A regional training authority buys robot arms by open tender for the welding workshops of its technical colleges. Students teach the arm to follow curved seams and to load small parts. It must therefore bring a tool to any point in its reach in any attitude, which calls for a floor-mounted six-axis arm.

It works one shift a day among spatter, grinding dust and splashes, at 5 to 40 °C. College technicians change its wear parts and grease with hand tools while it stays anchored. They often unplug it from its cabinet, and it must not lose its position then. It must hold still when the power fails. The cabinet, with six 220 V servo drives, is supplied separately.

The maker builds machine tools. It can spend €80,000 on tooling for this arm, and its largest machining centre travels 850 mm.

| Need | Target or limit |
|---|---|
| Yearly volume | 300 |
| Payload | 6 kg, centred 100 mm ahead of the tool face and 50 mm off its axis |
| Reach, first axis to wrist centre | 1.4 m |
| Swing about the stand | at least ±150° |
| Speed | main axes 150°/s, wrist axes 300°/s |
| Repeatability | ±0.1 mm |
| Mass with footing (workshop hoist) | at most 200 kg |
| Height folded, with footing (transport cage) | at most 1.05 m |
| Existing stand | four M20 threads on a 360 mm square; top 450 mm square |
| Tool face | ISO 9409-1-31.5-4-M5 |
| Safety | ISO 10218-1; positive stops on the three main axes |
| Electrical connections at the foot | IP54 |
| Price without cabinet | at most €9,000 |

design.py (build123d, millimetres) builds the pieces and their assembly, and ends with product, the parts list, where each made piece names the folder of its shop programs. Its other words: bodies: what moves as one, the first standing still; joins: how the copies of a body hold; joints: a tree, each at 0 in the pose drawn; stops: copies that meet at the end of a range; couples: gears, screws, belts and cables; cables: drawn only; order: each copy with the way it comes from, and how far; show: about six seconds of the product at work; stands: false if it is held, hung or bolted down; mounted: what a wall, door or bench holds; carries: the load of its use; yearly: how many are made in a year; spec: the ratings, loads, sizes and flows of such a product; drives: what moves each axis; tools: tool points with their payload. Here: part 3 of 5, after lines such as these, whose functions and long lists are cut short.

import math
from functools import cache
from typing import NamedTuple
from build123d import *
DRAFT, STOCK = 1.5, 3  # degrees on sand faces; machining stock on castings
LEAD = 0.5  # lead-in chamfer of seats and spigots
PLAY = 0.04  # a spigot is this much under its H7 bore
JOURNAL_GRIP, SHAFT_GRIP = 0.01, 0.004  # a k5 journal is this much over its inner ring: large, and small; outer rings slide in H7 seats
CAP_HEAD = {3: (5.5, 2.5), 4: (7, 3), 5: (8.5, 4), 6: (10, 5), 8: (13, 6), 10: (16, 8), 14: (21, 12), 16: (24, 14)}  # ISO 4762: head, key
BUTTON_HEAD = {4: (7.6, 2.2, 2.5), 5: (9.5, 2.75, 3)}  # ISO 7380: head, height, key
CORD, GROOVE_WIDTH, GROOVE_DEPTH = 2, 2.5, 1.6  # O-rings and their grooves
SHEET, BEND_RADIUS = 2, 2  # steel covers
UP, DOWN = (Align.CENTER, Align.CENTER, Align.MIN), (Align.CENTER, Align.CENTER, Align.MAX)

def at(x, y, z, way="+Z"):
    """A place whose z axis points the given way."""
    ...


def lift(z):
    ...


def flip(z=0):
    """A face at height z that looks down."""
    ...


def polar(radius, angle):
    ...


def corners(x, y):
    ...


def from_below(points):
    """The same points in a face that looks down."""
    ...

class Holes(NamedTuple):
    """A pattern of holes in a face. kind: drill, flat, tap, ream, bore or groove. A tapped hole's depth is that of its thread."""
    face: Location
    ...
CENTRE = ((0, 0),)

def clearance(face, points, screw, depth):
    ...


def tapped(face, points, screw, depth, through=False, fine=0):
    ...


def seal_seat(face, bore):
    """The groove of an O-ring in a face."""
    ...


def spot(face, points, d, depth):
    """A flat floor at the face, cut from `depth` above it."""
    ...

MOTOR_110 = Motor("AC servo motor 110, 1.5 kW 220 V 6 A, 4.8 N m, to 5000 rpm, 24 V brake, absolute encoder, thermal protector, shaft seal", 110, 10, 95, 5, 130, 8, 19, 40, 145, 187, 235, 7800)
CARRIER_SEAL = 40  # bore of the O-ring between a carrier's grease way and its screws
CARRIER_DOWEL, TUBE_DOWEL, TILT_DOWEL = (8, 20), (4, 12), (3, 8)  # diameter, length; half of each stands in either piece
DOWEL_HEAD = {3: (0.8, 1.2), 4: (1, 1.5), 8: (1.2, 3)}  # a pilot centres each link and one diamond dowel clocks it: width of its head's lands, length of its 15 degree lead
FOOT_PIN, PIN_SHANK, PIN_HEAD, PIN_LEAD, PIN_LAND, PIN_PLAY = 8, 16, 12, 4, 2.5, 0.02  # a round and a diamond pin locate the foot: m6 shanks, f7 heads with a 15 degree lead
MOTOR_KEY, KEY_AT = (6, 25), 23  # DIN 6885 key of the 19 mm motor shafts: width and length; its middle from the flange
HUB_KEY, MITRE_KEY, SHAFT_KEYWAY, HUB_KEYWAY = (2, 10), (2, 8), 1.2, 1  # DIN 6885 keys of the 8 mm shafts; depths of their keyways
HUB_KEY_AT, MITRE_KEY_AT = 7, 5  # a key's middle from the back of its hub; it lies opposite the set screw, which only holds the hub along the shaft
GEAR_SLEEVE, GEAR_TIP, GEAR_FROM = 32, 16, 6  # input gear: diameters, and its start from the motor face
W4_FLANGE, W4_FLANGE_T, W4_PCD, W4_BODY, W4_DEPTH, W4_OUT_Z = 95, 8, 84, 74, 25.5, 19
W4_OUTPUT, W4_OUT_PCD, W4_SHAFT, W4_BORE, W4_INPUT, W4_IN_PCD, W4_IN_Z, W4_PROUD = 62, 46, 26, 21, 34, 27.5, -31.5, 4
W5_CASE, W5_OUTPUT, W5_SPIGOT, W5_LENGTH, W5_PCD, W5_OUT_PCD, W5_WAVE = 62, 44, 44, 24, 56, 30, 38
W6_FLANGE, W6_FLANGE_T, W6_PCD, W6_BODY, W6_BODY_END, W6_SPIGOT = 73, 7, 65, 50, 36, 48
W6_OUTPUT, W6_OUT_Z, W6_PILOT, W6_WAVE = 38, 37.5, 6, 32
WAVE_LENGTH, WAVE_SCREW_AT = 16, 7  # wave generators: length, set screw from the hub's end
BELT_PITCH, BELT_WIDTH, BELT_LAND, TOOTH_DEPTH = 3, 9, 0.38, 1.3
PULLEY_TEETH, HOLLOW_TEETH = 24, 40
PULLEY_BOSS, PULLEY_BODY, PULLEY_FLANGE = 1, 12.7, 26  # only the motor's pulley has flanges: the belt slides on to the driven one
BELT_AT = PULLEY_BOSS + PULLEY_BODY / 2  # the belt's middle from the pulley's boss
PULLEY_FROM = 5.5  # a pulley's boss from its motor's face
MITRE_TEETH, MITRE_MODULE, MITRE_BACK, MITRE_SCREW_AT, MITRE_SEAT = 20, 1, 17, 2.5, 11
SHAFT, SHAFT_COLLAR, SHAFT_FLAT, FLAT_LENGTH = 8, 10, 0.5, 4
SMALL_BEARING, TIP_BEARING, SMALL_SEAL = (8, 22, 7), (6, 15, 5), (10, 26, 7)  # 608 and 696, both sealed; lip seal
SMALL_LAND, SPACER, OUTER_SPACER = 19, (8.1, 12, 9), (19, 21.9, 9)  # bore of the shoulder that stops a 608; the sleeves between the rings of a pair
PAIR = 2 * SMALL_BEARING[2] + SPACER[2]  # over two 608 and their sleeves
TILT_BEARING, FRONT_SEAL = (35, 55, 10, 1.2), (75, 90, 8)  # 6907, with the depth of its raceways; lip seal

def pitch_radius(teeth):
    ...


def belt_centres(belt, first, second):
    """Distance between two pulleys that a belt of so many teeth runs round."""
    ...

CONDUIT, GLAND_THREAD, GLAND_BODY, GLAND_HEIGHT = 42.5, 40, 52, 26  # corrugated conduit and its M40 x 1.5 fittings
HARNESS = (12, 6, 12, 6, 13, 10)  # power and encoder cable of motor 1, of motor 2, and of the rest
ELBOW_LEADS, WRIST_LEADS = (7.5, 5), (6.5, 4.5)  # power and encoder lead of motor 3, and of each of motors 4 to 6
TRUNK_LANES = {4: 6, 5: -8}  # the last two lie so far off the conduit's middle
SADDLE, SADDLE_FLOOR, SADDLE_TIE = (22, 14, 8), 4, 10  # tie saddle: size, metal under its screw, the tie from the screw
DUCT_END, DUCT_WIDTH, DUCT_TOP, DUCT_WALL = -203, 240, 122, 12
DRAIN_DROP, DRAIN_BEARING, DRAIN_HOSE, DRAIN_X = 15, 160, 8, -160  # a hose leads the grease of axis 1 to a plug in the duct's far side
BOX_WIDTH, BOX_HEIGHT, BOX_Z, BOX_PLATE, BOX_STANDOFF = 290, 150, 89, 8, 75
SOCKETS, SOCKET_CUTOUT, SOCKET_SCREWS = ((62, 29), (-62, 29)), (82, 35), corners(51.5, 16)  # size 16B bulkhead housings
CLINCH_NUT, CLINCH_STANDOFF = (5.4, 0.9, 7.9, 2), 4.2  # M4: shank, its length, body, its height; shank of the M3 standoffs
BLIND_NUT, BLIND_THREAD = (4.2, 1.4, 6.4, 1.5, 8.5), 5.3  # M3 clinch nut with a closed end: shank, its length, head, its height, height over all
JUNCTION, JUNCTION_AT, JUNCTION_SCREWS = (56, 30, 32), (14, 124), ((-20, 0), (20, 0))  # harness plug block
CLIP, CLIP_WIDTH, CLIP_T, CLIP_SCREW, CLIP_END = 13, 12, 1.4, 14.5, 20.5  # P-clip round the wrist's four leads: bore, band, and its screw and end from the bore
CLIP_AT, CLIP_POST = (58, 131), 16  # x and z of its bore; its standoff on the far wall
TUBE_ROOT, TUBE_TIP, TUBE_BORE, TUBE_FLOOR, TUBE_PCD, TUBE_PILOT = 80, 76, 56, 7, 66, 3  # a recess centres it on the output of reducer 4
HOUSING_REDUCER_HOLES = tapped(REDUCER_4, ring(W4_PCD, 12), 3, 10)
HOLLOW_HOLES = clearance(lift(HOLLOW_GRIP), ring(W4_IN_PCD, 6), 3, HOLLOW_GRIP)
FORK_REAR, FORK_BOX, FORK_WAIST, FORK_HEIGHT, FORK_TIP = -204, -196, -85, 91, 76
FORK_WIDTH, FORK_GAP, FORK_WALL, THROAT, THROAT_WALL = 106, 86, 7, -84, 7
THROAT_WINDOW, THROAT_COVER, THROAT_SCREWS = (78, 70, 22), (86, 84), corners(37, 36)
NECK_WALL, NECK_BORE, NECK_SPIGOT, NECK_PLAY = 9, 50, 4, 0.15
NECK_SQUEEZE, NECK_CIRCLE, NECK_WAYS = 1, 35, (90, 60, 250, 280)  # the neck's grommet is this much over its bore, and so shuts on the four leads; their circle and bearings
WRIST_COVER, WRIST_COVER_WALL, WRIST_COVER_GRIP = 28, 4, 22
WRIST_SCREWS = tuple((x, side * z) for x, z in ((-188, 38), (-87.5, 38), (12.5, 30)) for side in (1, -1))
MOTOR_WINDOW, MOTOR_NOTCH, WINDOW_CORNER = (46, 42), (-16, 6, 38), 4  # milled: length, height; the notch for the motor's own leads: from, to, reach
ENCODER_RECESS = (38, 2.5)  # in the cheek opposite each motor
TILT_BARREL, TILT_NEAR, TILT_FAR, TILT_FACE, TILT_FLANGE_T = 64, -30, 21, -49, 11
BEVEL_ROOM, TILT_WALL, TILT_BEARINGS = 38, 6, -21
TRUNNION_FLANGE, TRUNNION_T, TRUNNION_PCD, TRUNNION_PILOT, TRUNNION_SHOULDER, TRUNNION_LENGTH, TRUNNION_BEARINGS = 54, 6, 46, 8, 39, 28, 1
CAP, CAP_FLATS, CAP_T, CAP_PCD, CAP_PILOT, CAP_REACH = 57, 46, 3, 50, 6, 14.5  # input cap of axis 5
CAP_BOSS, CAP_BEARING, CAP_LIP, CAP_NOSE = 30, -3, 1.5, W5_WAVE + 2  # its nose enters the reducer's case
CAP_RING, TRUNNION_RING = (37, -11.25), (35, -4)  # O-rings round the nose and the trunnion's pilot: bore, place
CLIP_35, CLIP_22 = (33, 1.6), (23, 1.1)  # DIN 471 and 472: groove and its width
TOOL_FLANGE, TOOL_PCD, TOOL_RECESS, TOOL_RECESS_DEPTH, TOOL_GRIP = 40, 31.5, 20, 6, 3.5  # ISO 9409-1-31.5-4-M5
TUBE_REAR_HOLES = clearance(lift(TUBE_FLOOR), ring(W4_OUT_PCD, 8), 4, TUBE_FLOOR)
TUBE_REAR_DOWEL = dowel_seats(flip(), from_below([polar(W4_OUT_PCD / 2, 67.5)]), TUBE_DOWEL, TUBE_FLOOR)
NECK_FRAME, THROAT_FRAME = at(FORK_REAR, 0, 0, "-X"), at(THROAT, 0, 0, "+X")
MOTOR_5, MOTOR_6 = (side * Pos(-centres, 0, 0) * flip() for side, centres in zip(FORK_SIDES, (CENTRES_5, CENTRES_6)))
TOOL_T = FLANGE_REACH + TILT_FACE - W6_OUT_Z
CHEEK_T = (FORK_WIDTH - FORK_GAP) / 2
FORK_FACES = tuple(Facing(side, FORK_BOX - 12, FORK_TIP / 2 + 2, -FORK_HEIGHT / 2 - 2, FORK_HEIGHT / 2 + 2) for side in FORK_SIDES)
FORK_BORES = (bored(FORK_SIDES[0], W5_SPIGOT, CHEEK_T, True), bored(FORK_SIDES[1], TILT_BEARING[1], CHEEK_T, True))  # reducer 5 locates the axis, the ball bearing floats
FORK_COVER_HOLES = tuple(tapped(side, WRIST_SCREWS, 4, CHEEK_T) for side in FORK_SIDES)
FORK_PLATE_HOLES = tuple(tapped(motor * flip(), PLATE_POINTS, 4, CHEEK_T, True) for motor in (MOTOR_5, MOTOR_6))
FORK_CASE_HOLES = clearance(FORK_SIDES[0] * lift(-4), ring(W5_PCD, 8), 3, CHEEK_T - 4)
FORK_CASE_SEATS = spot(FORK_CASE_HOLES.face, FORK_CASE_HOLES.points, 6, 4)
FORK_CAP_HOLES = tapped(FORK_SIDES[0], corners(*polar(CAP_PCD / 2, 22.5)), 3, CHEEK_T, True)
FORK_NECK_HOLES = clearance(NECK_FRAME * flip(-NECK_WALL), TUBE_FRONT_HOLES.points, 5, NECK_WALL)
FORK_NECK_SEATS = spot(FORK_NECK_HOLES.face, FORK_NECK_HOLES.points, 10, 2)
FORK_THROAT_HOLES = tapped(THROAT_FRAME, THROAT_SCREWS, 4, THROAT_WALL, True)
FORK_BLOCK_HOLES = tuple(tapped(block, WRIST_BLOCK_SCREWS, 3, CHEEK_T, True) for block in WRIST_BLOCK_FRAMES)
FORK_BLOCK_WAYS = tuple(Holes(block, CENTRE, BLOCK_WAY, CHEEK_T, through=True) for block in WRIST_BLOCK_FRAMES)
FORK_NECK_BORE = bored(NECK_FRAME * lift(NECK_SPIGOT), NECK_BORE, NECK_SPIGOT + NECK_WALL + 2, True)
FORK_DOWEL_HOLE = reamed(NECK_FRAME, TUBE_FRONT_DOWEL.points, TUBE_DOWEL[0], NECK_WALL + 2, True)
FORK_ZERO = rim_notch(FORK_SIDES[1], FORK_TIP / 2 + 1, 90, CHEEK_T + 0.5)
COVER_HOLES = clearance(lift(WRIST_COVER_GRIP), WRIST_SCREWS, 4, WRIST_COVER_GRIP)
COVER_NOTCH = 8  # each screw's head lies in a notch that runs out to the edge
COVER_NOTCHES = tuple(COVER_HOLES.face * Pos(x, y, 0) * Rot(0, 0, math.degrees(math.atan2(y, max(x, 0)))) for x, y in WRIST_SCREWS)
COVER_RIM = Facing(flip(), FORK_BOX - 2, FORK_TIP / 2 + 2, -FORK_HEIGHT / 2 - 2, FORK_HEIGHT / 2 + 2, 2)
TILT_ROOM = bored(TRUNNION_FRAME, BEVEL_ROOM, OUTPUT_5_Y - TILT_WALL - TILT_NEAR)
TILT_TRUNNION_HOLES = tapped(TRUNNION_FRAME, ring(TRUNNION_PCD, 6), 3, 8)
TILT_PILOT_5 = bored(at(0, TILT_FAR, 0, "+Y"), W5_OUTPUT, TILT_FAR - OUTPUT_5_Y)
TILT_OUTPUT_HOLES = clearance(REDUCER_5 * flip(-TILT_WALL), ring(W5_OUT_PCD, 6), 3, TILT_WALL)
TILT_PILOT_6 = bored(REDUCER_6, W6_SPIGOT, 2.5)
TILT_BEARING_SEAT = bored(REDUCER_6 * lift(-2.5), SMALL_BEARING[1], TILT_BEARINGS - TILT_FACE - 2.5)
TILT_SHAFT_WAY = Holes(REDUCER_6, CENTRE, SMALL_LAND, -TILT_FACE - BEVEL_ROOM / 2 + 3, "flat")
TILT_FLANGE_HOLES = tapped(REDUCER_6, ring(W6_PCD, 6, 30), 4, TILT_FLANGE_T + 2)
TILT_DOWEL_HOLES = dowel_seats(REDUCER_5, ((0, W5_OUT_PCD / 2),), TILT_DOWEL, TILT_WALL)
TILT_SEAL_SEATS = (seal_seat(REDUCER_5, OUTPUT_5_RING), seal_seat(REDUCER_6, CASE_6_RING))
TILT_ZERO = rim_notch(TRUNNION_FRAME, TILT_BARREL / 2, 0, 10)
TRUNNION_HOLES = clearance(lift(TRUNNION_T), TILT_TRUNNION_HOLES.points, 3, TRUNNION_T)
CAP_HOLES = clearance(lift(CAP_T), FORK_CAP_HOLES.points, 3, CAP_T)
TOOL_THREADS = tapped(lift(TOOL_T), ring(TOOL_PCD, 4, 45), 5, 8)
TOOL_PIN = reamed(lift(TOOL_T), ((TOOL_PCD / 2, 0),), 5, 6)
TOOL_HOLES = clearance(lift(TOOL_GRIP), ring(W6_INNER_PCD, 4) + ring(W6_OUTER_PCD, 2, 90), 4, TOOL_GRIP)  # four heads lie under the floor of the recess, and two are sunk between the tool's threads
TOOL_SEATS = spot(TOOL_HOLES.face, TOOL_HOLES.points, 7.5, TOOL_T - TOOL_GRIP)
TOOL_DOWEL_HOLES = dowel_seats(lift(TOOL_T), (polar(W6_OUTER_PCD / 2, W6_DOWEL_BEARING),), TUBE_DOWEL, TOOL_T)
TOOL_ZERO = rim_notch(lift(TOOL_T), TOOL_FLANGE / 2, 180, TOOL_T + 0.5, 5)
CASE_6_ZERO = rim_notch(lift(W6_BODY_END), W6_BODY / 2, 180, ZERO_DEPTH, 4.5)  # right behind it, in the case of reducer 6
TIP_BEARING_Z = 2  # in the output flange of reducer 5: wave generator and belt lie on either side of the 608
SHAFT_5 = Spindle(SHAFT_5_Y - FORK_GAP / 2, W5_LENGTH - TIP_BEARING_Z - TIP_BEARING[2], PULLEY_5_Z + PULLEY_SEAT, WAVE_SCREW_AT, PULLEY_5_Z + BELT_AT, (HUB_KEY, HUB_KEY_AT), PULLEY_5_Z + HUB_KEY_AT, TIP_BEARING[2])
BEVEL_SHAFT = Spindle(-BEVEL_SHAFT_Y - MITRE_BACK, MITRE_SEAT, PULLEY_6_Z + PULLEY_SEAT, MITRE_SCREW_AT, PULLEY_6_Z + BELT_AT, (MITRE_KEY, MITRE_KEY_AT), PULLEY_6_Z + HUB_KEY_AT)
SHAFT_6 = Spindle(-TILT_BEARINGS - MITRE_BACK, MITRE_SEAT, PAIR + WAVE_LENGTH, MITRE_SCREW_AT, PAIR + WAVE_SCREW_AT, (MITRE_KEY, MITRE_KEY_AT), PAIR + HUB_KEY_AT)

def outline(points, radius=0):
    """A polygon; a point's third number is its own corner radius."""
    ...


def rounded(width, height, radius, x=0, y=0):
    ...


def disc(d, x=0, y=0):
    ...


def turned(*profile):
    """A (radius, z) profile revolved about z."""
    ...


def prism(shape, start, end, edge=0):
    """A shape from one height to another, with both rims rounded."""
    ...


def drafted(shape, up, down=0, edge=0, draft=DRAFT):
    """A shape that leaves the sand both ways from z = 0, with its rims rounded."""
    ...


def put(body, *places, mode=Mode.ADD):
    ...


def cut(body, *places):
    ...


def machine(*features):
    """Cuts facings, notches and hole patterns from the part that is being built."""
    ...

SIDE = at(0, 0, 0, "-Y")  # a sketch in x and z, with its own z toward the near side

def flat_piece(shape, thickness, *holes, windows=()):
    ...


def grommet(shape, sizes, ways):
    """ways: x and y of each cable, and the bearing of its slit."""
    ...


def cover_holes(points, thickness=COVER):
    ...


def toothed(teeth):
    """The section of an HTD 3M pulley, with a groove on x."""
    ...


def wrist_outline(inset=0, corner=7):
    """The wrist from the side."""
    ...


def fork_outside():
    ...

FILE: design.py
def motor_window(stock=0):
    start, end, reach = MOTOR_NOTCH
    with BuildSketch() as window:
        RectangleRounded(*(v - 2 * stock for v in MOTOR_WINDOW), WINDOW_CORNER)
        add(rounded(end - start - 2 * stock, reach - stock, WINDOW_CORNER, (start + end) / 2, (reach - stock) / 2))
        fillet([v for v in window.vertices() if abs(v.Y - MOTOR_WINDOW[1] / 2 + stock) < 0.01 and start - 0.01 < v.X < end + 0.01], 2)
    return window.face()


@cache
def fork_room():
    along, gap = at(0, 0, 0, "+X"), FORK_GAP / 2
    with BuildPart() as room:
        put(prism(rounded(FORK_GAP + 1, FORK_HEIGHT - 2 * FORK_WALL, 5), FORK_REAR + NECK_WALL + 2, THROAT - THROAT_WALL, 2), along)
        put(prism(disc(NECK_BORE - 2 * STOCK), FORK_REAR - NECK_SPIGOT - STOCK, FORK_BOX + 6), along)
        put(prism(rounded(*THROAT_WINDOW), THROAT - 2 * THROAT_WALL, THROAT + 2 * STOCK), along)
        # between the cheeks, which have stock on their pads
        pad = -FORK_TIP / 2 + 6
        side = [(THROAT + STOCK, gap + 1), (pad - 14, gap + 1), (pad - 10, gap - 2), (FORK_TIP, gap - 2)]
        put(prism(outline(side + [(x, -y) for x, y in side[::-1]]), -FORK_HEIGHT, FORK_HEIGHT))
        (d, depth), wall = ENCODER_RECESS, FORK_WIDTH / 2 + gap + 0.5
        for motor in (MOTOR_5, MOTOR_6):
            put(prism(motor_window(STOCK), -STOCK, CHEEK_T + STOCK), motor)
            put(turned((0, wall - 1), (d / 2 + 1, wall - 1), (d / 2, wall + depth, 1.5), (0, wall + depth)), motor)
        for bore in FORK_BORES:
            put(prism(disc(round(bore.d) - 2 * STOCK), -CHEEK_T - STOCK, STOCK), bore.face)
    return room.part


def make_wrist_fork():
    spigot = (TUBE_BORE - NECK_PLAY) / 2
    with BuildPart() as fork:
        add(fork_outside())
        cut(fork_room())
        machine(*FORK_FACES, *FORK_BORES, *FORK_COVER_HOLES, *FORK_PLATE_HOLES, FORK_CASE_SEATS, FORK_CASE_HOLES, FORK_CAP_HOLES, *FORK_BLOCK_HOLES, *FORK_BLOCK_WAYS, FORK_ZERO)
        cut(prism(motor_window(), -1, CHEEK_T + STOCK), MOTOR_5, MOTOR_6)
        cut(turned((spigot, 0), (FORK_HEIGHT, 0), (FORK_HEIGHT, 10), (0, 10), (0, NECK_SPIGOT), (spigot - LEAD, NECK_SPIGOT), (spigot, NECK_SPIGOT - LEAD)), NECK_FRAME)
        cut(prism(rounded(FORK_GAP, 2 * FORK_HEIGHT, 0), 0, FORK_TIP - THROAT), THROAT_FRAME)
        machine(FORK_NECK_BORE, FORK_NECK_SEATS, FORK_NECK_HOLES, FORK_DOWEL_HOLE, FORK_THROAT_HOLES)
    return fork.part


def make_neck_grommet():  # holds the leads at the wrist's end of their twist
    return grommet(disc(NECK_BORE + NECK_SQUEEZE), 2 * WRIST_LEADS, [(*polar(NECK_CIRCLE / 2, a), a) for a in NECK_WAYS])


def make_throat_cover():
    return flat_piece(rounded(THROAT_COVER[0] - 1, THROAT_COVER[1], 5), SHEET, cover_holes(THROAT_SCREWS, SHEET))


@cache
def cover_outside():
    with BuildPart() as cover:
        put(drafted(wrist_outline(), WRIST_COVER + COVER_RIM.stock, 0, 5, 3), lift(-COVER_RIM.stock))
    return cover.part


@cache
def cover_room():
    w = WRIST_COVER_WALL
    with BuildPart() as room:
        put(drafted(wrist_outline(w, 4), WRIST_COVER - w + COVER_RIM.stock, 0, 2, 3), lift(-COVER_RIM.stock))
        cut(turned((0, -3), (5.5, -3), (6.8, WRIST_COVER), (0, WRIST_COVER)), *[Pos(*p) for p in WRIST_SCREWS])
    return max(room.solids(), key=lambda s: s.volume)


def make_wrist_cover():  # it is set on sealing compound, as are the flat covers
    with BuildPart() as cover:
        add(cover_outside())
        cut(cover_room())
        machine(COVER_RIM, COVER_HOLES)
        cut(prism(outline([(0, -COVER_NOTCH / 2), (12, -COVER_NOTCH / 2), (12, COVER_NOTCH / 2), (0, COVER_NOTCH / 2)]), 0, WRIST_COVER), *COVER_NOTCHES)
        cut(prism(disc(COVER_NOTCH), 0, WRIST_COVER), *COVER_NOTCHES)
    return cover.part


def tilt_outline():
    """The tilting body from the side, above its flange."""
    with BuildSketch() as side:
        Circle(TILT_BARREL / 2)
        Rectangle(TILT_BARREL, -TILT_FACE - TILT_FLANGE_T, align=(Align.CENTER, Align.MAX))
    return side.face()


def make_tilt_body():
    groove, width = CLIP_22
    with BuildPart() as body:
        put(prism(tilt_outline(), -TILT_FAR, -TILT_NEAR), SIDE)
        put(prism(disc(W6_FLANGE), TILT_FACE, TILT_FACE + TILT_FLANGE_T))
        machine(TILT_ROOM, TILT_TRUNNION_HOLES, TILT_PILOT_5, TILT_OUTPUT_HOLES, TILT_DOWEL_HOLES)
        machine(TILT_PILOT_6, TILT_SHAFT_WAY, TILT_BEARING_SEAT, TILT_FLANGE_HOLES, *TILT_SEAL_SEATS, TILT_ZERO)
        cut(prism(disc(groove), -width, 0), lift(TILT_BEARINGS - PAIR))
    return body.part


def ring_groove(radius, bore, z):
    """Profile of the groove for an O-ring round a spigot, going up."""
    return (radius, z - GROOVE_WIDTH / 2), (bore / 2, z - GROOVE_WIDTH / 2), (bore / 2, z + GROOVE_WIDTH / 2), (radius, z + GROOVE_WIDTH / 2)


def seal_bore(floor, mouth):
    """Profile of the seat of a small lip seal, going down."""
    r = SMALL_SEAL[1] / 2
    return (r, floor), (r, mouth + LEAD), (r + LEAD, mouth)


def make_trunnion(stock=0):
    """stock: left on the journal's side for grinding."""
    pilot, flange, shoulder, journal = (BEVEL_ROOM - PLAY) / 2, TRUNNION_FLANGE / 2, TRUNNION_SHOULDER / 2, (TILT_BEARING[0] + JOURNAL_GRIP) / 2 + stock
    stop, end, low = FORK_GAP / 2 + TILT_NEAR, TRUNNION_LENGTH, -TRUNNION_PILOT
    groove, clip = CLIP_35[0] / 2, stop + TILT_BEARING[2]
    seat, land, inner_groove, inner_clip, seal = SMALL_BEARING[1] / 2, SMALL_LAND / 2, CLIP_22[0] / 2, TRUNNION_BEARINGS + PAIR, low + SMALL_SEAL[2]
    with BuildPart() as trunnion:
        add(turned((pilot - LEAD, low), (pilot, low + LEAD), *ring_groove(pilot, *TRUNNION_RING), (pilot, 0), (flange, 0), (flange, TRUNNION_T), (shoulder, TRUNNION_T), (shoulder, stop), (journal, stop),
                   (journal, clip), (groove, clip), (groove, clip + CLIP_35[1]), (journal, clip + CLIP_35[1]), (journal, end - LEAD), (journal - LEAD, end),
                   (seat + LEAD, end), (seat, end - LEAD), (seat, inner_clip + CLIP_22[1]), (inner_groove, inner_clip + CLIP_22[1]), (inner_groove, inner_clip), (seat, inner_clip),
                   (seat, TRUNNION_BEARINGS), (land, TRUNNION_BEARINGS), (land, seal), *seal_bore(seal, low)))
        machine(TRUNNION_HOLES)
    return trunnion.part


CAP_SEAL, CAP_TOP = CAP_BEARING - LEAD, CAP_BEARING + SMALL_BEARING[2] + CAP_LIP


def make_input_cap():
    pilot, nose, seat, land = (W5_SPIGOT - PLAY) / 2, (CAP_NOSE - PLAY) / 2, SMALL_BEARING[1] / 2, SMALL_LAND / 2
    with BuildPart() as cap:
        add(turned((nose - LEAD, -CAP_REACH), (nose, LEAD - CAP_REACH), *ring_groove(nose, *CAP_RING), (nose, -CAP_PILOT), (pilot - LEAD, -CAP_PILOT), (pilot, LEAD - CAP_PILOT), (pilot, 0),
                   (CAP / 2, 0), (CAP / 2, CAP_T), (CAP_BOSS / 2, CAP_T), (CAP_BOSS / 2, CAP_TOP - LEAD), (CAP_BOSS / 2 - LEAD, CAP_TOP), (land, CAP_TOP), (land, CAP_TOP - CAP_LIP), (seat, CAP_TOP - CAP_LIP),
                   (seat, CAP_BEARING), (seat + LEAD, CAP_SEAL), *seal_bore(CAP_SEAL, -CAP_REACH)))
        with Locations((0, (CAP + CAP_FLATS) / 2, 0), (0, -(CAP + CAP_FLATS) / 2, 0)):  # flats clear the cover's bosses
            Box(CAP, CAP, CAP, mode=Mode.SUBTRACT)
        machine(CAP_HOLES)
    return cap.part


def small_key_seat(z):
    """Under the key of an 8 mm shaft."""
    return at(SHAFT_KEYWAY - SHAFT / 2, 0, z, "-X") * Rot(0, 0, 90)


def hub_keyway(length):
    return prism(rounded(SHAFT / 2 + HUB_KEYWAY, HUB_KEY[0], 0, -(SHAFT / 2 + HUB_KEYWAY) / 2), 0, length)

def spindle(s, stock=0):
    """stock: left on each diameter's side for grinding."""
    r, collar, journal, tip = (d / 2 + stock for d in (SHAFT, SHAFT_COLLAR, SHAFT + SHAFT_GRIP, TIP_BEARING[0] + SHAFT_GRIP))
    low = -s.collar - s.short
    end = ((0, low - s.tip), (tip - LEAD, low - s.tip), (tip, low - s.tip + LEAD), (tip, low), (r, low)) if s.tip else ((0, low), (r - LEAD, low), (r, low + LEAD))
    with BuildPart() as shaft:
        add(turned(*end, (r, -s.collar), (collar - LEAD, -s.collar), (collar, 1 - s.collar), (collar, 0), (journal, 0), (journal, s.long - LEAD), (journal - LEAD, s.long), (0, s.long)))
        with Locations((SHAFT - SHAFT_FLAT, 0, s.long_flat), (SHAFT - SHAFT_FLAT, 0, -s.collar - s.short_flat)):
            Box(SHAFT, SHAFT, FLAT_LENGTH, mode=Mode.SUBTRACT)
        for size, z in s.keys:
            cut(make_key(*size), small_key_seat(z))
    return shaft.part


def make_input_shaft_5():
    return spindle(SHAFT_5)


def make_bevel_shaft():
    return spindle(BEVEL_SHAFT)


def make_input_shaft_6():
    return spindle(SHAFT_6)


def make_tool_flange():
    r, recess, pilot = TOOL_FLANGE / 2, TOOL_RECESS / 2, (W6_PILOT - PLAY) / 2
    with BuildPart() as flange:
        add(turned((0, -3), (pilot - LEAD, -3), (pilot, LEAD - 3), (pilot, 0), (r, 0), (r, TOOL_T - LEAD), (r - LEAD, TOOL_T), (recess + LEAD, TOOL_T), (recess, TOOL_T - LEAD), (recess, TOOL_T - TOOL_RECESS_DEPTH), (0, TOOL_T - TOOL_RECESS_DEPTH)))
        machine(TOOL_SEATS, TOOL_HOLES, TOOL_DOWEL_HOLES, TOOL_THREADS, TOOL_PIN, TOOL_ZERO)
    return flange.part


# ---------------------------------------------------------------- Bought: fasteners, seals and bearings
def hex_socket(key, top, depth):
    with BuildSketch() as socket:
        RegularPolygon(key / 2, 6, major_radius=False)
    return prism(socket.face(), top - depth, top)


@cache
def make_cap_screw(d, length):  # ISO 4762
    head, key = CAP_HEAD[d]
    with BuildPart() as screw:
        add(turned((0, -length), (0.4 * d, -length), (d / 2, 0.1 * d - length), (d / 2, 0), (head / 2, 0), (head / 2, 0.9 * d), (head / 2 - 0.1 * d, d), (0, d)))
        cut(hex_socket(key, d, 0.55 * d))
    return screw.part


@cache
def make_button_screw(d, length):  # ISO 7380
    head, height, key = BUTTON_HEAD[d]
    with BuildPart() as screw:
        add(turned((0, -length), (0.4 * d, -length), (d / 2, 0.1 * d - length), (d / 2, 0), (head / 2, 0), (head / 2, 0.2 * height), (0.35 * head, height, height), (0, height)))
        cut(hex_socket(key, height, 0.6 * height))
    return screw.part


SET_SCREW = 4  # ISO 4026 M3: length


@cache
def make_set_screw(d=3, length=SET_SCREW):
    with BuildPart() as screw:
        add(turned((0, -length), (0.4 * d, -length), (d / 2, 0.1 * d - length), (d / 2, 0), (0, 0)))
        cut(hex_socket(d / 2, 0, d / 2))
    return screw.part


DOWEL_LEAD = {3: 0.5, 4: 0.63, 8: 1.6}  # ISO 8734: length of the 15 degree lead


def locating_pin(d, shank_length, head_length, land, lead):
    """Its shank lies below z = 0. With a land, the head is a diamond that bears only on y, and so takes up any error of distance along x."""
    shank, head, slope = d / 2, (d - PIN_PLAY) / 2, math.tan(math.radians(15))
    with BuildPart() as pin:
        add(turned((0, 0), (head, 0), (head, head_length - lead), (head - lead * slope, head_length), (0, head_length)))
        if land:
            half = [(land / 2, -head), (head - d / 8, 0), (land / 2, head)]
            extrude(outline(half + [(-x, -y) for x, y in half]), head_length, mode=Mode.INTERSECT)
        add(turned((0, -shank_length), (shank - DOWEL_LEAD[d] * slope, -shank_length), (shank, DOWEL_LEAD[d] - shank_length), (shank, 0), (0, 0)))
    return pin.part


@cache
def make_dowel(d, length):
    return locating_pin(d, length / 2, length / 2, *DOWEL_HEAD[d])


def make_clinch_nut():
    shank, length, body, height = CLINCH_NUT
    with BuildPart() as nut:
        add(turned((2, -length), (shank / 2, -length), (shank / 2, 0), (body / 2, 0), (body / 2, height), (2, height)))
    return nut.part


def make_blind_nut():
    shank, length, head, height, end = BLIND_NUT
    with BuildPart() as nut:
        add(turned((1.5, -length), (shank / 2, -length), (shank / 2, 0), (head / 2, 0), (head / 2, height), (shank / 2, height), (shank / 2, end, 1), (0, end), (0, BLIND_THREAD), (1.5, BLIND_THREAD)))
    return nut.part


def make_foot_pin(diamond):
    return locating_pin(FOOT_PIN, PIN_SHANK, PIN_HEAD, PIN_LAND if diamond else 0, PIN_LEAD)


BUFFER_PLATE = 2


@cache
def make_buffer_stud(s):
    with BuildPart() as stud:
        add(turned((0, -s.stud), (0.4 * s.screw, -s.stud), (s.screw / 2, 0.1 * s.screw - s.stud), (s.screw / 2, 0), (s.d / 2, 0), (s.d / 2, BUFFER_PLATE), (0, BUFFER_PLATE)))
    return stud.part


@cache
def make_buffer(s):
    with BuildPart() as buffer:
        add(turned((0, BUFFER_PLATE), (s.d / 2, BUFFER_PLATE), (s.d / 2, s.height, 2), (0, s.height)))
    return buffer.part


@cache
def make_nut(d, flats, height):
    with BuildPart() as nut:
        add(hex_socket(flats, height, height))
        Hole(d / 2)
    return nut.part


@cache
def make_ring(bore, d, height):
    with BuildPart() as sleeve:
        Cylinder(d / 2, height, align=UP)
        Hole(bore / 2)
    return sleeve.part


def make_standoff():
    with BuildPart() as standoff:
        add(hex_socket(8, BOX_STANDOFF, BOX_STANDOFF))
        Cylinder(2.5, 8, align=DOWN)
        with Locations((0, 0, BOX_STANDOFF)):
            Hole(2.5, 12)
    return standoff.part


def make_clip_post():
    with BuildPart() as post:
        add(hex_socket(8, CLIP_POST, CLIP_POST))
        Hole(2.5)
    return post.part


def make_lead_clip():
    """Its lower leg lies on z = 0, and its screw toward +x."""
    r, bend = (CLIP + CLIP_T) / 2, 1 + CLIP_T / 2
    middle, upper = r + CLIP_T / 2, 1.5 * CLIP_T + 0.2
    fall = math.degrees(math.asin((middle - upper - bend) / (r + bend)))
    knee = polar(r + bend, fall)[0]
    with BuildPart() as clip:
        with BuildLine(Plane.XZ) as path:
            Line((CLIP_END, CLIP_T / 2), (0, CLIP_T / 2))
            CenterArc((0, middle), r, -90, -270 - fall)
            CenterArc((knee, upper + bend), bend, 180 - fall, 90 + fall)
            Line((knee, upper), (CLIP_END, upper))
        with BuildSketch(at(CLIP_END, 0, CLIP_T / 2, "-X")):
            Rectangle(CLIP_WIDTH, CLIP_T)
        sweep(path=path.line)
        with Locations((CLIP_SCREW, 0)):
            Cylinder(2.65, 10, mode=Mode.SUBTRACT)
        fillet(clip.edges().filter_by(Axis.Z).group_by(Axis.X)[-1], 0.4 * CLIP_WIDTH)
    return clip.part


def make_grease_plug():  # DIN 908 M10 x 1
    with BuildPart() as plug:
        add(turned((0, -8), (4.3, -8), (5, -7.3), (5, 0), (7, 0), (7, 2.5), (6.5, 3), (0, 3)))
        cut(hex_socket(5, 3, 5))
    return plug.part


ELBOW_THREAD, ELBOW_REACH, UNION_HEAD, UNION_LENGTH = 6, 23.5, 6, 24  # fittings of the drain hose


def make_hose_elbow():
    """Its body swivels on the thread; the hose leaves along x."""
    with BuildPart() as elbow:
        add(turned((0, -ELBOW_THREAD), (5, -ELBOW_THREAD), (5, 0), (6, 0), (6, DRAIN_DROP + 7, 3), (0, DRAIN_DROP + 7)))
        add(hex_socket(13, 5, 5))
        put(prism(disc(13), 0, ELBOW_REACH), at(0, 0, DRAIN_DROP, "+X"))
        cut(prism(disc(5.6), -ELBOW_THREAD, DRAIN_DROP + 3))
        cut(turned((0, 0), (2.5, 0), (2.5, 5), (DRAIN_HOSE / 2, 5), (DRAIN_HOSE / 2, ELBOW_REACH), (0, ELBOW_REACH)), at(0, 0, DRAIN_DROP, "+X"))
    return elbow.part


def make_hose_union():
    with BuildPart() as union:
        add(turned((0, -UNION_LENGTH), (6.75, -UNION_LENGTH), (6.75, -DUCT_WALL), (8, -DUCT_WALL), (8, 0), (0, 0)))
        add(hex_socket(19, UNION_HEAD, UNION_HEAD))
        cut(turned((0, -UNION_LENGTH), (DRAIN_HOSE / 2, -UNION_LENGTH), (DRAIN_HOSE / 2, -6), (2.8, -6), (2.8, UNION_HEAD - 9), (5, UNION_HEAD - 9), (5, UNION_HEAD), (0, UNION_HEAD)))
    return union.part


TIE, TIE_HEAD, TIE_BRIDGE = (7.6, 1.6), (11.8, 12, 7.6), 4  # strap; head; the bridge of the saddle that it passes under


def make_saddle():
    length, width, height = SADDLE
    with BuildPart() as saddle:
        put(prism(rounded(length, width, 2, SADDLE_TIE / 2), 0, height))
        machine(clearance(lift(SADDLE_FLOOR), CENTRE, 5, SADDLE_FLOOR), spot(lift(SADDLE_FLOOR), CENTRE, 10, height - SADDLE_FLOOR))
        with Locations((SADDLE_TIE + 0.5, 0, height - TIE_BRIDGE)):
            Box(TIE[0] + 1, width, TIE[1] + 1, align=DOWN, mode=Mode.SUBTRACT)
    return saddle.part


@cache
def make_tie(bundle):
    """Drawn tight round a sheath and the bridge of its saddle."""
    corner, centre = Vector(SADDLE[1] / 2, SADDLE[2] - TIE_BRIDGE), Vector(0, SADDLE[2] + bundle / 2)
    span = corner - centre
    right = centre + Vector(polar(bundle / 2, math.degrees(math.atan2(span.Y, span.X) + math.acos(bundle / 2 / span.length))))
    left = (-right.X, right.Y)
    with BuildSketch() as inside:
        with BuildLine():
            Polyline(left, (-corner.X, corner.Y), corner, right)
            ThreePointArc(right, centre + (0, bundle / 2), left)
        make_face()
    with BuildPart() as tie:
        with BuildSketch(at(SADDLE_TIE + 0.5, 0, 0, "+X")):
            offset(inside.sketch, TIE[1])
            add(inside.sketch, mode=Mode.SUBTRACT)
        extrude(amount=TIE[0] / 2, both=True)
        with Locations((SADDLE_TIE + 0.5, 0, SADDLE[2] + bundle + 0.2)):
            Box(TIE_HEAD[1], TIE_HEAD[0], TIE_HEAD[2], align=UP)
    return tie.part


@cache
def make_key(width, length):  # DIN 6885 A
    with BuildPart() as key:
        with BuildSketch():
            SlotOverall(length, width)
        extrude(amount=width)
    return key.part


@cache
def make_o_ring(bore):
    with BuildPart() as seal:
        Torus((bore + CORD) / 2, CORD / 2)
    return seal.part


@cache
def make_lip_seal(shaft, outside, w):
    """Its open side, which looks at the grease, is z = 0."""
    bore, r = shaft / 2, outside / 2
    with BuildPart() as seal:
        add(turned((r, 0), (r, w), (bore + 1.5, w), (bore, 3), (bore + 1, 1), (bore + 2.5, 1), (bore + 3, w - 2), (r - 2, w - 2), (r - 2, 0)))
    return seal.part


def make_inner_ring(bore, outside, width, track=0):
    """track: depth of its raceway, where that is drawn."""
    r = bore / 2 + (outside - bore) * 0.1625
    raceway = ((r, 0.3 * width), (r - track, width / 2), (r, 0.7 * width)) if track else ()
    with BuildPart() as inner:
        add(turned((bore / 2, 0), (r, 0), *raceway, (r, width), (bore / 2, width)))
    return inner.part


@cache
def make_outer_ring(bore, outside, width, track=0):
    """With its balls and seals."""
    r, inner, race = outside / 2, bore / 2 + (outside - bore) * 0.1625 + 0.1, outside / 2 - (outside - bore) * 0.15
    balls = ((inner, 0.7 * width), (inner - track, width / 2), (inner, 0.3 * width)) if track else ()
    with BuildPart() as outer:
        add(turned((r, 0), (r, width), (race, width), (race, width - 0.3), (inner, width - 0.3), *balls, (inner, 0.3), (race, 0.3), (race, 0)))
    return outer.part


SHAFT_CLIP_T = 1.5  # ring thickness
SHAFT_CLIP_LUG = 5.6  # height of the lugs, across the ring
SHAFT_CLIP_B = 3.9  # ring's width opposite the gap
SHAFT_CLIP_HOLE = 2.5  # plier holes
SHAFT_CLIP_WIDE = 5.0  # width of a lug, along the ring
SHAFT_CLIP_GROOVE = 33  # groove diameter
SHAFT_CLIP_GAP = 5.0  # gap between the lugs, fitted


def make_shaft_clip_ring():
    inner = SHAFT_CLIP_GROOVE / 2  # it sits on the groove's floor
    across = SHAFT_CLIP_GAP / 2 + SHAFT_CLIP_WIDE / 2  # from the middle to a plier hole
    with BuildPart() as ring:
        with BuildSketch() as flat:
            with Locations((0, 0.2 * SHAFT_CLIP_B)):
                Circle(inner + 0.8 * SHAFT_CLIP_B)  # off centre: the ring thins towards its lugs
            with Locations((-across, -0.6 * inner), (across, -0.6 * inner)):
                Rectangle(SHAFT_CLIP_WIDE, inner + SHAFT_CLIP_LUG, align=(Align.CENTER, Align.MAX))
            Circle(inner + SHAFT_CLIP_LUG, mode=Mode.INTERSECT)
            Circle(inner, mode=Mode.SUBTRACT)
            Rectangle(SHAFT_CLIP_GAP, inner + 2 * SHAFT_CLIP_LUG, align=(Align.CENTER, Align.MAX), mode=Mode.SUBTRACT)
            fillet(flat.vertices(), 0.15 * SHAFT_CLIP_B)
            down = math.sqrt((inner + SHAFT_CLIP_LUG - SHAFT_CLIP_HOLE) ** 2 - across**2)
            with Locations((-across, -down), (across, -down)):
                Circle(SHAFT_CLIP_HOLE / 2, mode=Mode.SUBTRACT)  # for the pliers
        extrude(amount=SHAFT_CLIP_T)
    return ring.part


BORE_CLIP_T = 1  # ring thickness
BORE_CLIP_LUG = 4.2  # height of the lugs, across the ring
BORE_CLIP_B = 2.5  # ring's width opposite the gap
BORE_CLIP_HOLE = 2  # plier holes
BORE_CLIP_GROOVE = CLIP_22[0]  # groove diameter
BORE_CLIP_GAP = 5.1  # gap between the lugs, fitted


def make_bore_clip_ring():
    outer = BORE_CLIP_GROOVE / 2  # it presses on the groove's floor
    reach, across = outer - BORE_CLIP_LUG + BORE_CLIP_HOLE, BORE_CLIP_GAP / 2 + BORE_CLIP_HOLE  # a plier hole from the middle of the ring, and of the gap
    turn = math.asin(across / reach)
    with BuildPart() as ring:
        with BuildSketch() as flat:
            Circle(outer + BORE_CLIP_B)
            with Locations((0, -0.2 * BORE_CLIP_B)):
                Circle(outer - 0.8 * BORE_CLIP_B, mode=Mode.SUBTRACT)  # off centre: the ring thins towards its lugs
            with Locations(Location((0, 0, 0), (0, 0, math.degrees(turn)))):
                with Locations((-BORE_CLIP_GAP / 4, -outer)):
                    Rectangle(2 * BORE_CLIP_HOLE + BORE_CLIP_GAP / 2, 2 * BORE_CLIP_LUG)
            mirror(about=Plane.YZ)
            Circle(outer, mode=Mode.INTERSECT)
            Rectangle(BORE_CLIP_GAP, 2 * outer, align=(Align.CENTER, Align.MAX), mode=Mode.SUBTRACT)
            fillet(flat.vertices(), 0.2 * BORE_CLIP_B)
            with Locations(*[(side * across, -reach * math.cos(turn)) for side in (-1, 1)]):
                Circle(BORE_CLIP_HOLE / 2, mode=Mode.SUBTRACT)  # for the pliers
        extrude(amount=BORE_CLIP_T)
    return ring.part


# ---------------------------------------------------------------- Bought: motors
def motor_section(m):
    with BuildSketch() as section:
        RectangleRounded(m.square - 1, m.square - 1, 2)
        with Locations(*corners(m.square / 2, m.square / 2)):  # room for the screws and their key
            notch = m.square - 2 * m.holes[0][0] + CAP_HEAD[m.screw][0] + 2
            RectangleRounded(notch, notch, notch / 4, mode=Mode.SUBTRACT)
        if m.square > 40:  # ribs
            with PolarLocations(m.square / 2, 4):
                with Locations((0, m.square / 4), (0, -m.square / 4), (0, m.square / 6), (0, -m.square / 6)):
                    Rectangle(4, 3, mode=Mode.SUBTRACT)
    return section.face()


def power_socket(m):
    """Where the power and brake lead joins a motor."""
    return at(-m.square / 2 - 38, 0, m.stator_end - 32, "-X") if m is MOTOR_110 else at(0, m.square / 2 + 4, m.stator_end - 8, "-X")


def encoder_socket(m):
    return at(-m.square / 2 - 4, 0, m.length - 24, "-X") if m is MOTOR_110 else at(0, m.square / 2 + 4, m.brake_end + 7, "-X")


POWER_PLUG, ENCODER_PLUG, PLUG_THREAD = (36, 28, 60), (25, 18, 56), 10  # round elbow plugs: diameter, thread, reach; thread length
SMALL_SOCKET = (8, 12, 10)


@cache
def make_motor_stator(m):
    with BuildPart() as stator:
        put(prism(rounded(m.square, m.square, m.square / 16), 0, m.flange))
        machine(clearance(lift(m.flange), m.holes, m.screw, m.flange))
        add(turned((0, -m.spigot_height), (m.spigot / 2 - LEAD, -m.spigot_height), ((m.spigot - PLAY) / 2, LEAD - m.spigot_height), ((m.spigot - PLAY) / 2, 0), (0, 0)))
        put(prism(motor_section(m), m.flange, m.stator_end))
        with Locations(power_socket(m)):
            if m is MOTOR_110:
                put(prism(rounded(46, 48, 5), -41, 0))
                Cylinder(POWER_PLUG[1] / 2, PLUG_THREAD, align=UP)
            else:
                put(prism(rounded(SMALL_SOCKET[0] + 1, SMALL_SOCKET[1], 1, 0.5), -SMALL_SOCKET[2] / 2, SMALL_SOCKET[2] / 2))
        cut(prism(disc(m.square / 2 + 1), 2 * m.flange, m.stator_end - m.flange))
        Hole(m.shaft / 2 + 0.2)
    return stator.part


@cache
def make_motor_brake(m):
    with BuildPart() as brake:
        put(prism(motor_section(m), m.stator_end, m.brake_end))
        cut(prism(disc(0.6 * m.square + 1), m.stator_end + m.flange - 0.5, m.stator_end + 1.5 * m.flange + 0.5))
        Hole(m.shaft / 2 + 0.2)
    return brake.part


@cache
def make_motor_encoder(m):
    r = 0.4 * m.square
    with BuildPart() as encoder:
        add(turned((0, m.brake_end), (r, m.brake_end), (r, m.length, m.square / 16), (0, m.length)))
        with Locations(encoder_socket(m)):
            if m is MOTOR_110:
                put(prism(rounded(28, 28, 3), -22, 0))
                Cylinder(ENCODER_PLUG[1] / 2, PLUG_THREAD, align=UP)
            else:
                put(prism(rounded(SMALL_SOCKET[0] + m.square / 6, SMALL_SOCKET[1], 1, m.square / 12), -SMALL_SOCKET[2] / 2, SMALL_SOCKET[2] / 2))
        cut(prism(disc(m.shaft + 0.4), m.brake_end, m.brake_end + m.flange + 1))
    return encoder.part


def key_seat(m):
    """Under the key of a 19 mm shaft."""
    return at(m.shaft / 2 - 3.5, 0, -KEY_AT, "+X") * Rot(0, 0, 90)


END_THREAD = 16  # M6 in the end of a 19 mm shaft


@cache
def make_motor_rotor(m):
    r, drum, brake = m.shaft / 2, m.square / 4, m.stator_end + m.flange
    with BuildPart() as rotor:
        add(turned((0, -m.shaft_length), (r - LEAD, -m.shaft_length), (r, LEAD - m.shaft_length), (r, 2 * m.flange + 0.3), (drum, 2 * m.flange + 0.3), (drum, m.stator_end - m.flange - 0.3), (r, m.stator_end - m.flange - 0.3),
                   (r, brake), (0.3 * m.square, brake), (0.3 * m.square, brake + m.flange / 2), (r, brake + m.flange / 2), (r, m.brake_end + m.flange), (0, m.brake_end + m.flange)))
        if m.shaft == SHAFT:
            with Locations((SHAFT - SHAFT_FLAT, 0, -PULLEY_FROM - BELT_AT)):
                Box(SHAFT, SHAFT, FLAT_LENGTH, mode=Mode.SUBTRACT)
            cut(make_key(*HUB_KEY), small_key_seat(-PULLEY_FROM - HUB_KEY_AT))
        else:
            cut(make_key(*MOTOR_KEY), key_seat(m))
            cut(prism(disc(6), -m.shaft_length, END_THREAD - m.shaft_length))
    return rotor.part


@cache
def make_elbow_plug(d, thread, reach):
    """A round plug whose back shell turns toward +x."""
    r = d / 2
    with BuildPart() as plug:
        add(turned((thread / 2, 0), (r, 0), (r, 14), (r - 3, 14), (r - 3, 19), (r - 1, 19), (r - 1, 31), (r - 4, 33), (r - 4, reach - r + 2), (0, reach - r + 2), (0, PLUG_THREAD + 1), (thread / 2, PLUG_THREAD + 1)))
        revolve(lift(reach - r + 2) * disc(d - 8), Axis((r - 2, 0, reach - r + 2), (0, 1, 0)), 90)
        put(turned((0, 0), (r - 2, 0), (r - 2, 10), (r - 5, 12), (r - 5, 20), (0, 20)), at(r - 2, 0, reach, "+X"))
    return plug.part


# ---------------------------------------------------------------- Bought: reducers
def seal_groove(u):
    return u.seat + 8


@cache
def make_cycloid_case(u):
    bore, r, pilot, groove = u.carrier / 2 + 0.4, u.flange / 2, (u.pilot - PLAY) / 2, seal_groove(u)
    pins = (0.35 * u.case_end, 0.65 * u.case_end)  # the ring of pins lies between the two main bearings
    with BuildPart() as case:
        add(turned((bore, u.flange_from), (r, u.flange_from), (r, u.seat), (pilot, u.seat), (pilot, groove - GROOVE_WIDTH / 2), (pilot - GROOVE_DEPTH, groove - GROOVE_WIDTH / 2), (pilot - GROOVE_DEPTH, groove + GROOVE_WIDTH / 2),
                   (pilot, groove + GROOVE_WIDTH / 2), (pilot, u.case_end - 1), (pilot - 1, u.case_end), (bore, u.case_end), (bore, pins[1]), (bore - 8, pins[1]), (bore - 8, pins[0]), (bore, pins[0])))
        machine(clearance(lift(u.seat), u.case_holes, u.case_screw, u.seat - u.flange_from))
    return case.part


def carrier_threads(u):
    return tapped(flip(), u.out_holes, u.out_screw, 1.8 * u.out_screw)


def plain(h):
    """Threads of a bought part, drawn at their major diameter."""
    return h._replace(kind="flat", through=False)


def dowel_holes(face, points, dowel):
    """In a bought part."""
    return Holes(face, points, dowel[0], dowel[1] / 2 + 1, "flat")


@cache
def make_cycloid_carrier(u):
    r, pins, crank = (u.carrier - PLAY) / 2, (0.35 * u.case_end - 0.3, 0.65 * u.case_end + 0.3), 0.26 * u.carrier
    with BuildPart() as carrier:
        add(turned((15, 0), (r - LEAD, 0), (r, LEAD), (r, pins[0]), (r - 8, pins[0]), (r - 8, pins[1]), (r, pins[1]), (r, u.case_end), (15, u.case_end)))
        cranks = [Pos(0, y, 0) for y in (crank, -crank)]  # the two cranks, with the spur gears that the input gear meshes with
        put(prism(disc(16), u.case_end, u.gears_end), *cranks)
        put(prism(disc(2 * crank - GEAR_TIP - 1), u.case_end + 2, u.gears_end - 2), *cranks)
        machine(plain(carrier_threads(u)), seal_seat(flip(), CARRIER_SEAL), dowel_holes(flip(), from_below(u.dowel), CARRIER_DOWEL))
    return carrier.part


GEAR_END = 54  # from the motor's face


@cache
def make_input_gear():
    m = MOTOR_110
    with BuildPart() as gear:
        add(turned((m.shaft / 2, -GEAR_FROM), (GEAR_SLEEVE / 2, -GEAR_FROM), (GEAR_SLEEVE / 2, -m.shaft_length - 3), (GEAR_TIP / 2, -m.shaft_length - 3), (GEAR_TIP / 2, -GEAR_END), (3.3, -GEAR_END), (3.3, -m.shaft_length), (m.shaft / 2, -m.shaft_length)))
        cut(prism(rounded(m.shaft / 2 + 2.8, MOTOR_KEY[0], 0, m.shaft / 4 + 1.4), 2 - m.shaft_length, 0))
    return gear.part


W4_OUT_THREADS = tapped(lift(W4_OUT_Z), TUBE_REAR_HOLES.points, 4, 6)
W4_IN_THREADS = tapped(flip(W4_IN_Z), HOLLOW_HOLES.points, 3, 4.5)
W5_CASE_THREADS = tapped(lift(W5_LENGTH), FORK_CASE_HOLES.points, 3, 8)
W5_OUT_THREADS = tapped(flip(), TILT_OUTPUT_HOLES.points, 3, 6)
W6_OUT_THREADS = tapped(lift(W6_OUT_Z), TOOL_HOLES.points, 4, 8)
WAVE_THREAD = tapped(at(7.5, 0, WAVE_SCREW_AT, "+X"), CENTRE, 3, 7.5 - SHAFT / 2 + 0.4)
PULLEY_THREAD = tapped(at(11.5, 0, BELT_AT, "+X"), CENTRE, 3, 11.5 - SHAFT / 2 + 0.4)
MITRE_THREAD = tapped(at(8, 0, MITRE_BACK - MITRE_SCREW_AT, "+X"), CENTRE, 3, 8 - SHAFT / 2 + 0.4)


def make_reducer_4_case():
    r, body, inner = W4_FLANGE / 2, (W4_BODY - PLAY) / 2, W4_SHAFT / 2 + 0.45
    with BuildPart() as case:
        add(turned((inner, -W4_DEPTH), (body - 0.8, -W4_DEPTH), (body, 0.8 - W4_DEPTH), (body, 0), (r, 0), (r, W4_FLANGE_T), (body, W4_FLANGE_T), (body, W4_OUT_Z - W4_PROUD), (W4_OUTPUT / 2 + 0.45, W4_OUT_Z - W4_PROUD), (W4_OUTPUT / 2 + 0.45, 2), (inner, 2)))
        machine(clearance(lift(W4_FLANGE_T), HOUSING_REDUCER_HOLES.points, 3, W4_FLANGE_T))
    return case.part


def make_reducer_4_output():
    with BuildPart() as output:
        put(make_ring(W4_SHAFT + 0.9, W4_OUTPUT - PLAY, W4_OUT_Z - 2.3), lift(2.3))
        machine(plain(W4_OUT_THREADS), dowel_holes(lift(W4_OUT_Z), from_below(TUBE_REAR_DOWEL.points), TUBE_DOWEL))
    return output.part


def make_reducer_4_input():
    with BuildPart() as shaft:
        add(turned((W4_BORE / 2, W4_IN_Z), ((W4_INPUT - PLAY) / 2, W4_IN_Z), ((W4_INPUT - PLAY) / 2, -W4_DEPTH - 0.4), (W4_SHAFT / 2, -W4_DEPTH - 0.4), (W4_SHAFT / 2, W4_OUT_Z - 1), (W4_BORE / 2, W4_OUT_Z - 1)))
        machine(plain(W4_IN_THREADS))
    return shaft.part


def make_reducer_5_case():
    r, spigot, wave = W5_CASE / 2, (W5_SPIGOT - PLAY) / 2, CAP_NOSE / 2
    with BuildPart() as case:
        add(turned((W5_OUTPUT / 2 + 0.3, 3), (r, 3), (r, W5_LENGTH), (spigot, W5_LENGTH), (spigot, W5_LENGTH + 1.5), (wave + LEAD, W5_LENGTH + 1.5), (wave, W5_LENGTH + 0.5), (wave, 7.3), (W5_OUTPUT / 2 + 0.3, 7.3)))
        machine(plain(W5_CASE_THREADS))
    return case.part


def make_reducer_5_output():
    """Output flange with the flexspline, and the seat for the input shaft's second bearing."""
    r, wave, seat = (W5_OUTPUT - PLAY) / 2, W5_WAVE / 2, TIP_BEARING[1] / 2
    with BuildPart() as output:
        add(turned((0, 0), (r, 0), (r, 7), (wave + 0.8, 7), (wave + 0.8, 15), (wave + 0.2, 15), (wave + 0.2, 7),
                   (seat + LEAD, 7), (seat, 7 - LEAD), (seat, TIP_BEARING_Z - 0.1), (seat - 1, TIP_BEARING_Z - 0.1), (seat - 1, TIP_BEARING_Z - 0.6), (0, TIP_BEARING_Z - 0.6)))
        machine(plain(W5_OUT_THREADS), dowel_holes(flip(), from_below(TILT_DOWEL_HOLES.points), TILT_DOWEL))
    return output.part


def make_reducer_6_case():
    r, body, spigot, wave, out = W6_FLANGE / 2, W6_BODY / 2, (W6_SPIGOT - PLAY) / 2, W6_WAVE / 2 + 1, W6_OUTPUT / 2 + 0.3
    with BuildPart() as case:
        add(turned((wave, -2), (spigot, -2), (spigot, 0), (r, 0), (r, W6_FLANGE_T), (body, W6_FLANGE_T), (body, W6_BODY_END - 1), (body - 1, W6_BODY_END), (out, W6_BODY_END), (out, 24.7), (wave, 24.7)))
        machine(clearance(lift(W6_FLANGE_T), TILT_FLANGE_HOLES.points, 4, W6_FLANGE_T), CASE_6_ZERO)
    return case.part


def make_reducer_6_output():
    """Output flange with the flexspline."""
    r, wave = W6_OUTPUT / 2, W6_WAVE / 2
    with BuildPart() as output:
        add(turned((0, 25), (wave + 0.2, 25), (wave + 0.2, 4), (wave + 0.8, 4), (wave + 0.8, 25), (r, 25), (r, W6_OUT_Z), (W6_PILOT / 2, W6_OUT_Z), (W6_PILOT / 2, W6_OUT_Z - 4), (0, W6_OUT_Z - 4)))
        machine(plain(W6_OUT_THREADS), dowel_holes(lift(W6_OUT_Z), TOOL_DOWEL_HOLES.points, TUBE_DOWEL))
    return output.part


def make_wave_generator(d):
    with BuildPart() as wave:
        add(turned((SHAFT / 2, 0), (4.5, 0), (4.5, 2), (7.5, 2), (7.5, 10), (d / 2, 10), (d / 2, WAVE_LENGTH), (SHAFT / 2, WAVE_LENGTH)))
        cut(hub_keyway(WAVE_LENGTH))
        machine(plain(WAVE_THREAD))
    return wave.part


# ---------------------------------------------------------------- Bought: belts, pulleys and gears
def make_pulley(flanged):
    end = PULLEY_BOSS + PULLEY_BODY
    with BuildPart() as pulley:
        Cylinder(SHAFT_COLLAR / 2, PULLEY_BOSS, align=UP)
        put(prism(toothed(PULLEY_TEETH), PULLEY_BOSS, end))
        if flanged:
            with Locations((0, 0, PULLEY_BOSS), (0, 0, end - 1.2)):
                Cylinder(PULLEY_FLANGE / 2, 1.2, align=UP)
        Hole(SHAFT / 2)
        cut(hub_keyway(end))
        machine(plain(PULLEY_THREAD))
    return pulley.part


def make_belt(teeth, first, second):
    """Round a pulley at the origin and one on +x."""
    r1, r2, centres = pitch_radius(first), pitch_radius(second), belt_centres(teeth, first, second)
    wrap = math.acos((r2 - r1) / centres)
    run = centres * math.sin(wrap)

    def point(s, out):
        """s along the upper half from the far side of the first pulley, `out` outside the pitch line."""
        along = min(max(s - r1 * wrap, 0), run)
        angle = min(s / r1, wrap) + max(s - r1 * wrap - run, 0) / r2
        radius = r1 + (r2 - r1) * along / run + out
        return centres * along / run - radius * math.cos(angle), radius * math.sin(angle)

    half = teeth * BELT_PITCH / 2
    tooth = ((-0.9, 0), (-0.5, 1.1), (0.5, 1.1), (0.9, 0))
    inside = [point(s, 0.05 - BELT_LAND - depth) for k in range(teeth // 2 + 1) for u, depth in tooth if 0 < (s := k * BELT_PITCH + u) < half]
    a, b = point(r1 * wrap, 0.8), point(r1 * wrap + run, 0.8)
    with BuildPart() as belt:
        with BuildSketch():
            with BuildLine():
                Line(a, b)
                ThreePointArc(b, point(half, 0.8), (b[0], -b[1]))
                Line((b[0], -b[1]), (a[0], -a[1]))
                ThreePointArc((a[0], -a[1]), point(0, 0.8), a)
            make_face()
            add(outline(inside + [(x, -y) for x, y in inside[::-1]]), mode=Mode.SUBTRACT)
        extrude(amount=BELT_WIDTH / 2, both=True)
    return belt.part


def make_mitre_gear():
    """The apex of its pitch cone is the origin, the hub lies toward +z, and a gap lies on x."""
    m, cone, face, s = MITRE_MODULE, MITRE_TEETH * MITRE_MODULE / math.sqrt(2), 0.72, math.sqrt(0.5)

    def on_back(height, scale=1):
        return scale * (cone + height) * s, scale * (cone - height) * s

    def half_gap(height):
        """Involute of the equal spur gear on the back cone, with 0.1 of backlash."""
        base, involute = cone * math.cos(math.radians(20)), lambda a: math.tan(a) - a
        radius = max(cone + height, base)
        return (cone + height) * ((math.pi * m / 4 + 0.05) / cone - involute(math.radians(20)) + involute(math.acos(base / radius)))

    flank = [(on_back(h), half_gap(h)) for h in (-1.25 * m, -0.6 * m, 0, 0.5 * m, 1.2 * m)]
    gap = [Vector(r, w, z) for (r, z), w in flank] + [Vector(r, -w, z) for (r, z), w in flank[::-1]]
    toe, heel = on_back(-2 * m, face), on_back(-2 * m)
    with BuildPart() as gear:
        add(turned((SHAFT / 2, toe[1]), toe, on_back(m, face), on_back(m), heel, (8, heel[1] + 0.6), (8, MITRE_BACK), (SHAFT / 2, MITRE_BACK)))
        space = loft([Face(Wire.make_polygon([p * k for p in gap])) for k in (face - 0.1, 1.08)], ruled=True, mode=Mode.PRIVATE)
        with PolarLocations(0, MITRE_TEETH):
            add(space, mode=Mode.SUBTRACT)
        cut(hub_keyway(MITRE_BACK))
        machine(plain(MITRE_THREAD))
    return gear.part


# ---------------------------------------------------------------- Bought: electrics
SOCKET_FLANGE, SOCKET_INSERT = 4, 18

def make_heavy_socket(male):
    """Size 16B bulkhead housing with its insert, locking lever and shut lid. A male insert is a shroud with two coding pins, a female one a block with two bushes."""
    with BuildPart() as socket:
        put(prism(rounded(113, 43, 4), 0, SOCKET_FLANGE))
        machine(clearance(lift(SOCKET_FLANGE), SOCKET_SCREWS, 4, SOCKET_FLANGE))
        put(prism(rounded(93, 41, 4), SOCKET_FLANGE, 26))
        cut(prism(rounded(83, 33, 2), 14, 26))
        put(prism(rounded(77, 27, 2), -SOCKET_INSERT, 22))
        if male:
            cut(prism(rounded(73, 23, 1), 10, 22))
        put(prism(disc(4), 10, 22), Pos(32, 7), Pos(-32, 7), mode=Mode.ADD if male else Mode.SUBTRACT)
        for side in (1, -1):
            put(prism(outline([(-6, 8), (8, 8), (27, 30), (21, 37), (-6, 22)], 2), -0.75, 0.75), at(0, 0, 0, "+X") * lift(side * 47.15))
        put(prism(disc(6, 22, 31), -47, 47), at(0, 0, 0, "+X"))
        put(prism(rounded(92, 41, 4), 26.3, 34, 2))
        put(prism(disc(5, -20, 26), -30, 30), at(0, 0, 0, "+X"))
    return socket.part


GLAND_LENGTH, GLAND_BORE, GLAND_SOCKET = 16, 33, 8


def make_conduit_gland():
    r, thread = GLAND_BODY / 2, GLAND_THREAD / 2
    with BuildPart() as gland:
        add(turned((GLAND_BORE / 2, -GLAND_LENGTH), (thread, -GLAND_LENGTH), (thread, 0), (r, 0), (r, 5), (r - 1, 6), (r - 1, GLAND_HEIGHT - 5), (r, GLAND_HEIGHT - 4), (r, GLAND_HEIGHT - 1), (r - 1, GLAND_HEIGHT),
                   (CONDUIT / 2 + 0.3, GLAND_HEIGHT), (CONDUIT / 2 + 0.3, GLAND_SOCKET), (GLAND_BORE / 2, GLAND_SOCKET)))
        with PolarLocations(r, 2):  # windows of the catches
            with Locations((0, 0, GLAND_HEIGHT / 2)):
                Box(5, 12, 7, mode=Mode.SUBTRACT)
        put(prism(disc(GLAND_BORE), -GLAND_LENGTH, 0))  # strain relief
        for k, lane in TRUNK_LANES.items():
            cut(prism(disc(HARNESS[k], 0, lane), -GLAND_LENGTH, 0))
    return gland.part


TERMINAL_T, TERMINAL_END = 0.8, 15


def make_ring_terminal():
    """For an M6 screw; the wire leaves along x."""
    with BuildPart() as terminal:
        add(make_ring(6.4, 12, TERMINAL_T))
        put(prism(rounded(6, 3.4, 0, 8), 0, TERMINAL_T))
        put(make_ring(2.4, 4, 4.8), at(TERMINAL_END - 4.8, 0, 2, "+X"))
    return terminal.part


LEAD_GLAND = 20


def make_lead_gland():
    with BuildPart() as gland:
        add(turned((0, -8), (8, -8), (8, 0), (9, 0), (9, LEAD_GLAND, 4), (0, LEAD_GLAND)))
        add(hex_socket(19, 4, 4))
        add(hex_socket(19, 15, 8))
        Hole(4)
    return gland.part


JUNCTION_THREADS = tapped(flip(), JUNCTION_SCREWS, 4, 11)


def make_junction():
    with BuildPart() as block:
        put(prism(rounded(*JUNCTION[:2], 2), 0, JUNCTION[2]))
        machine(plain(JUNCTION_THREADS))
    return block.part
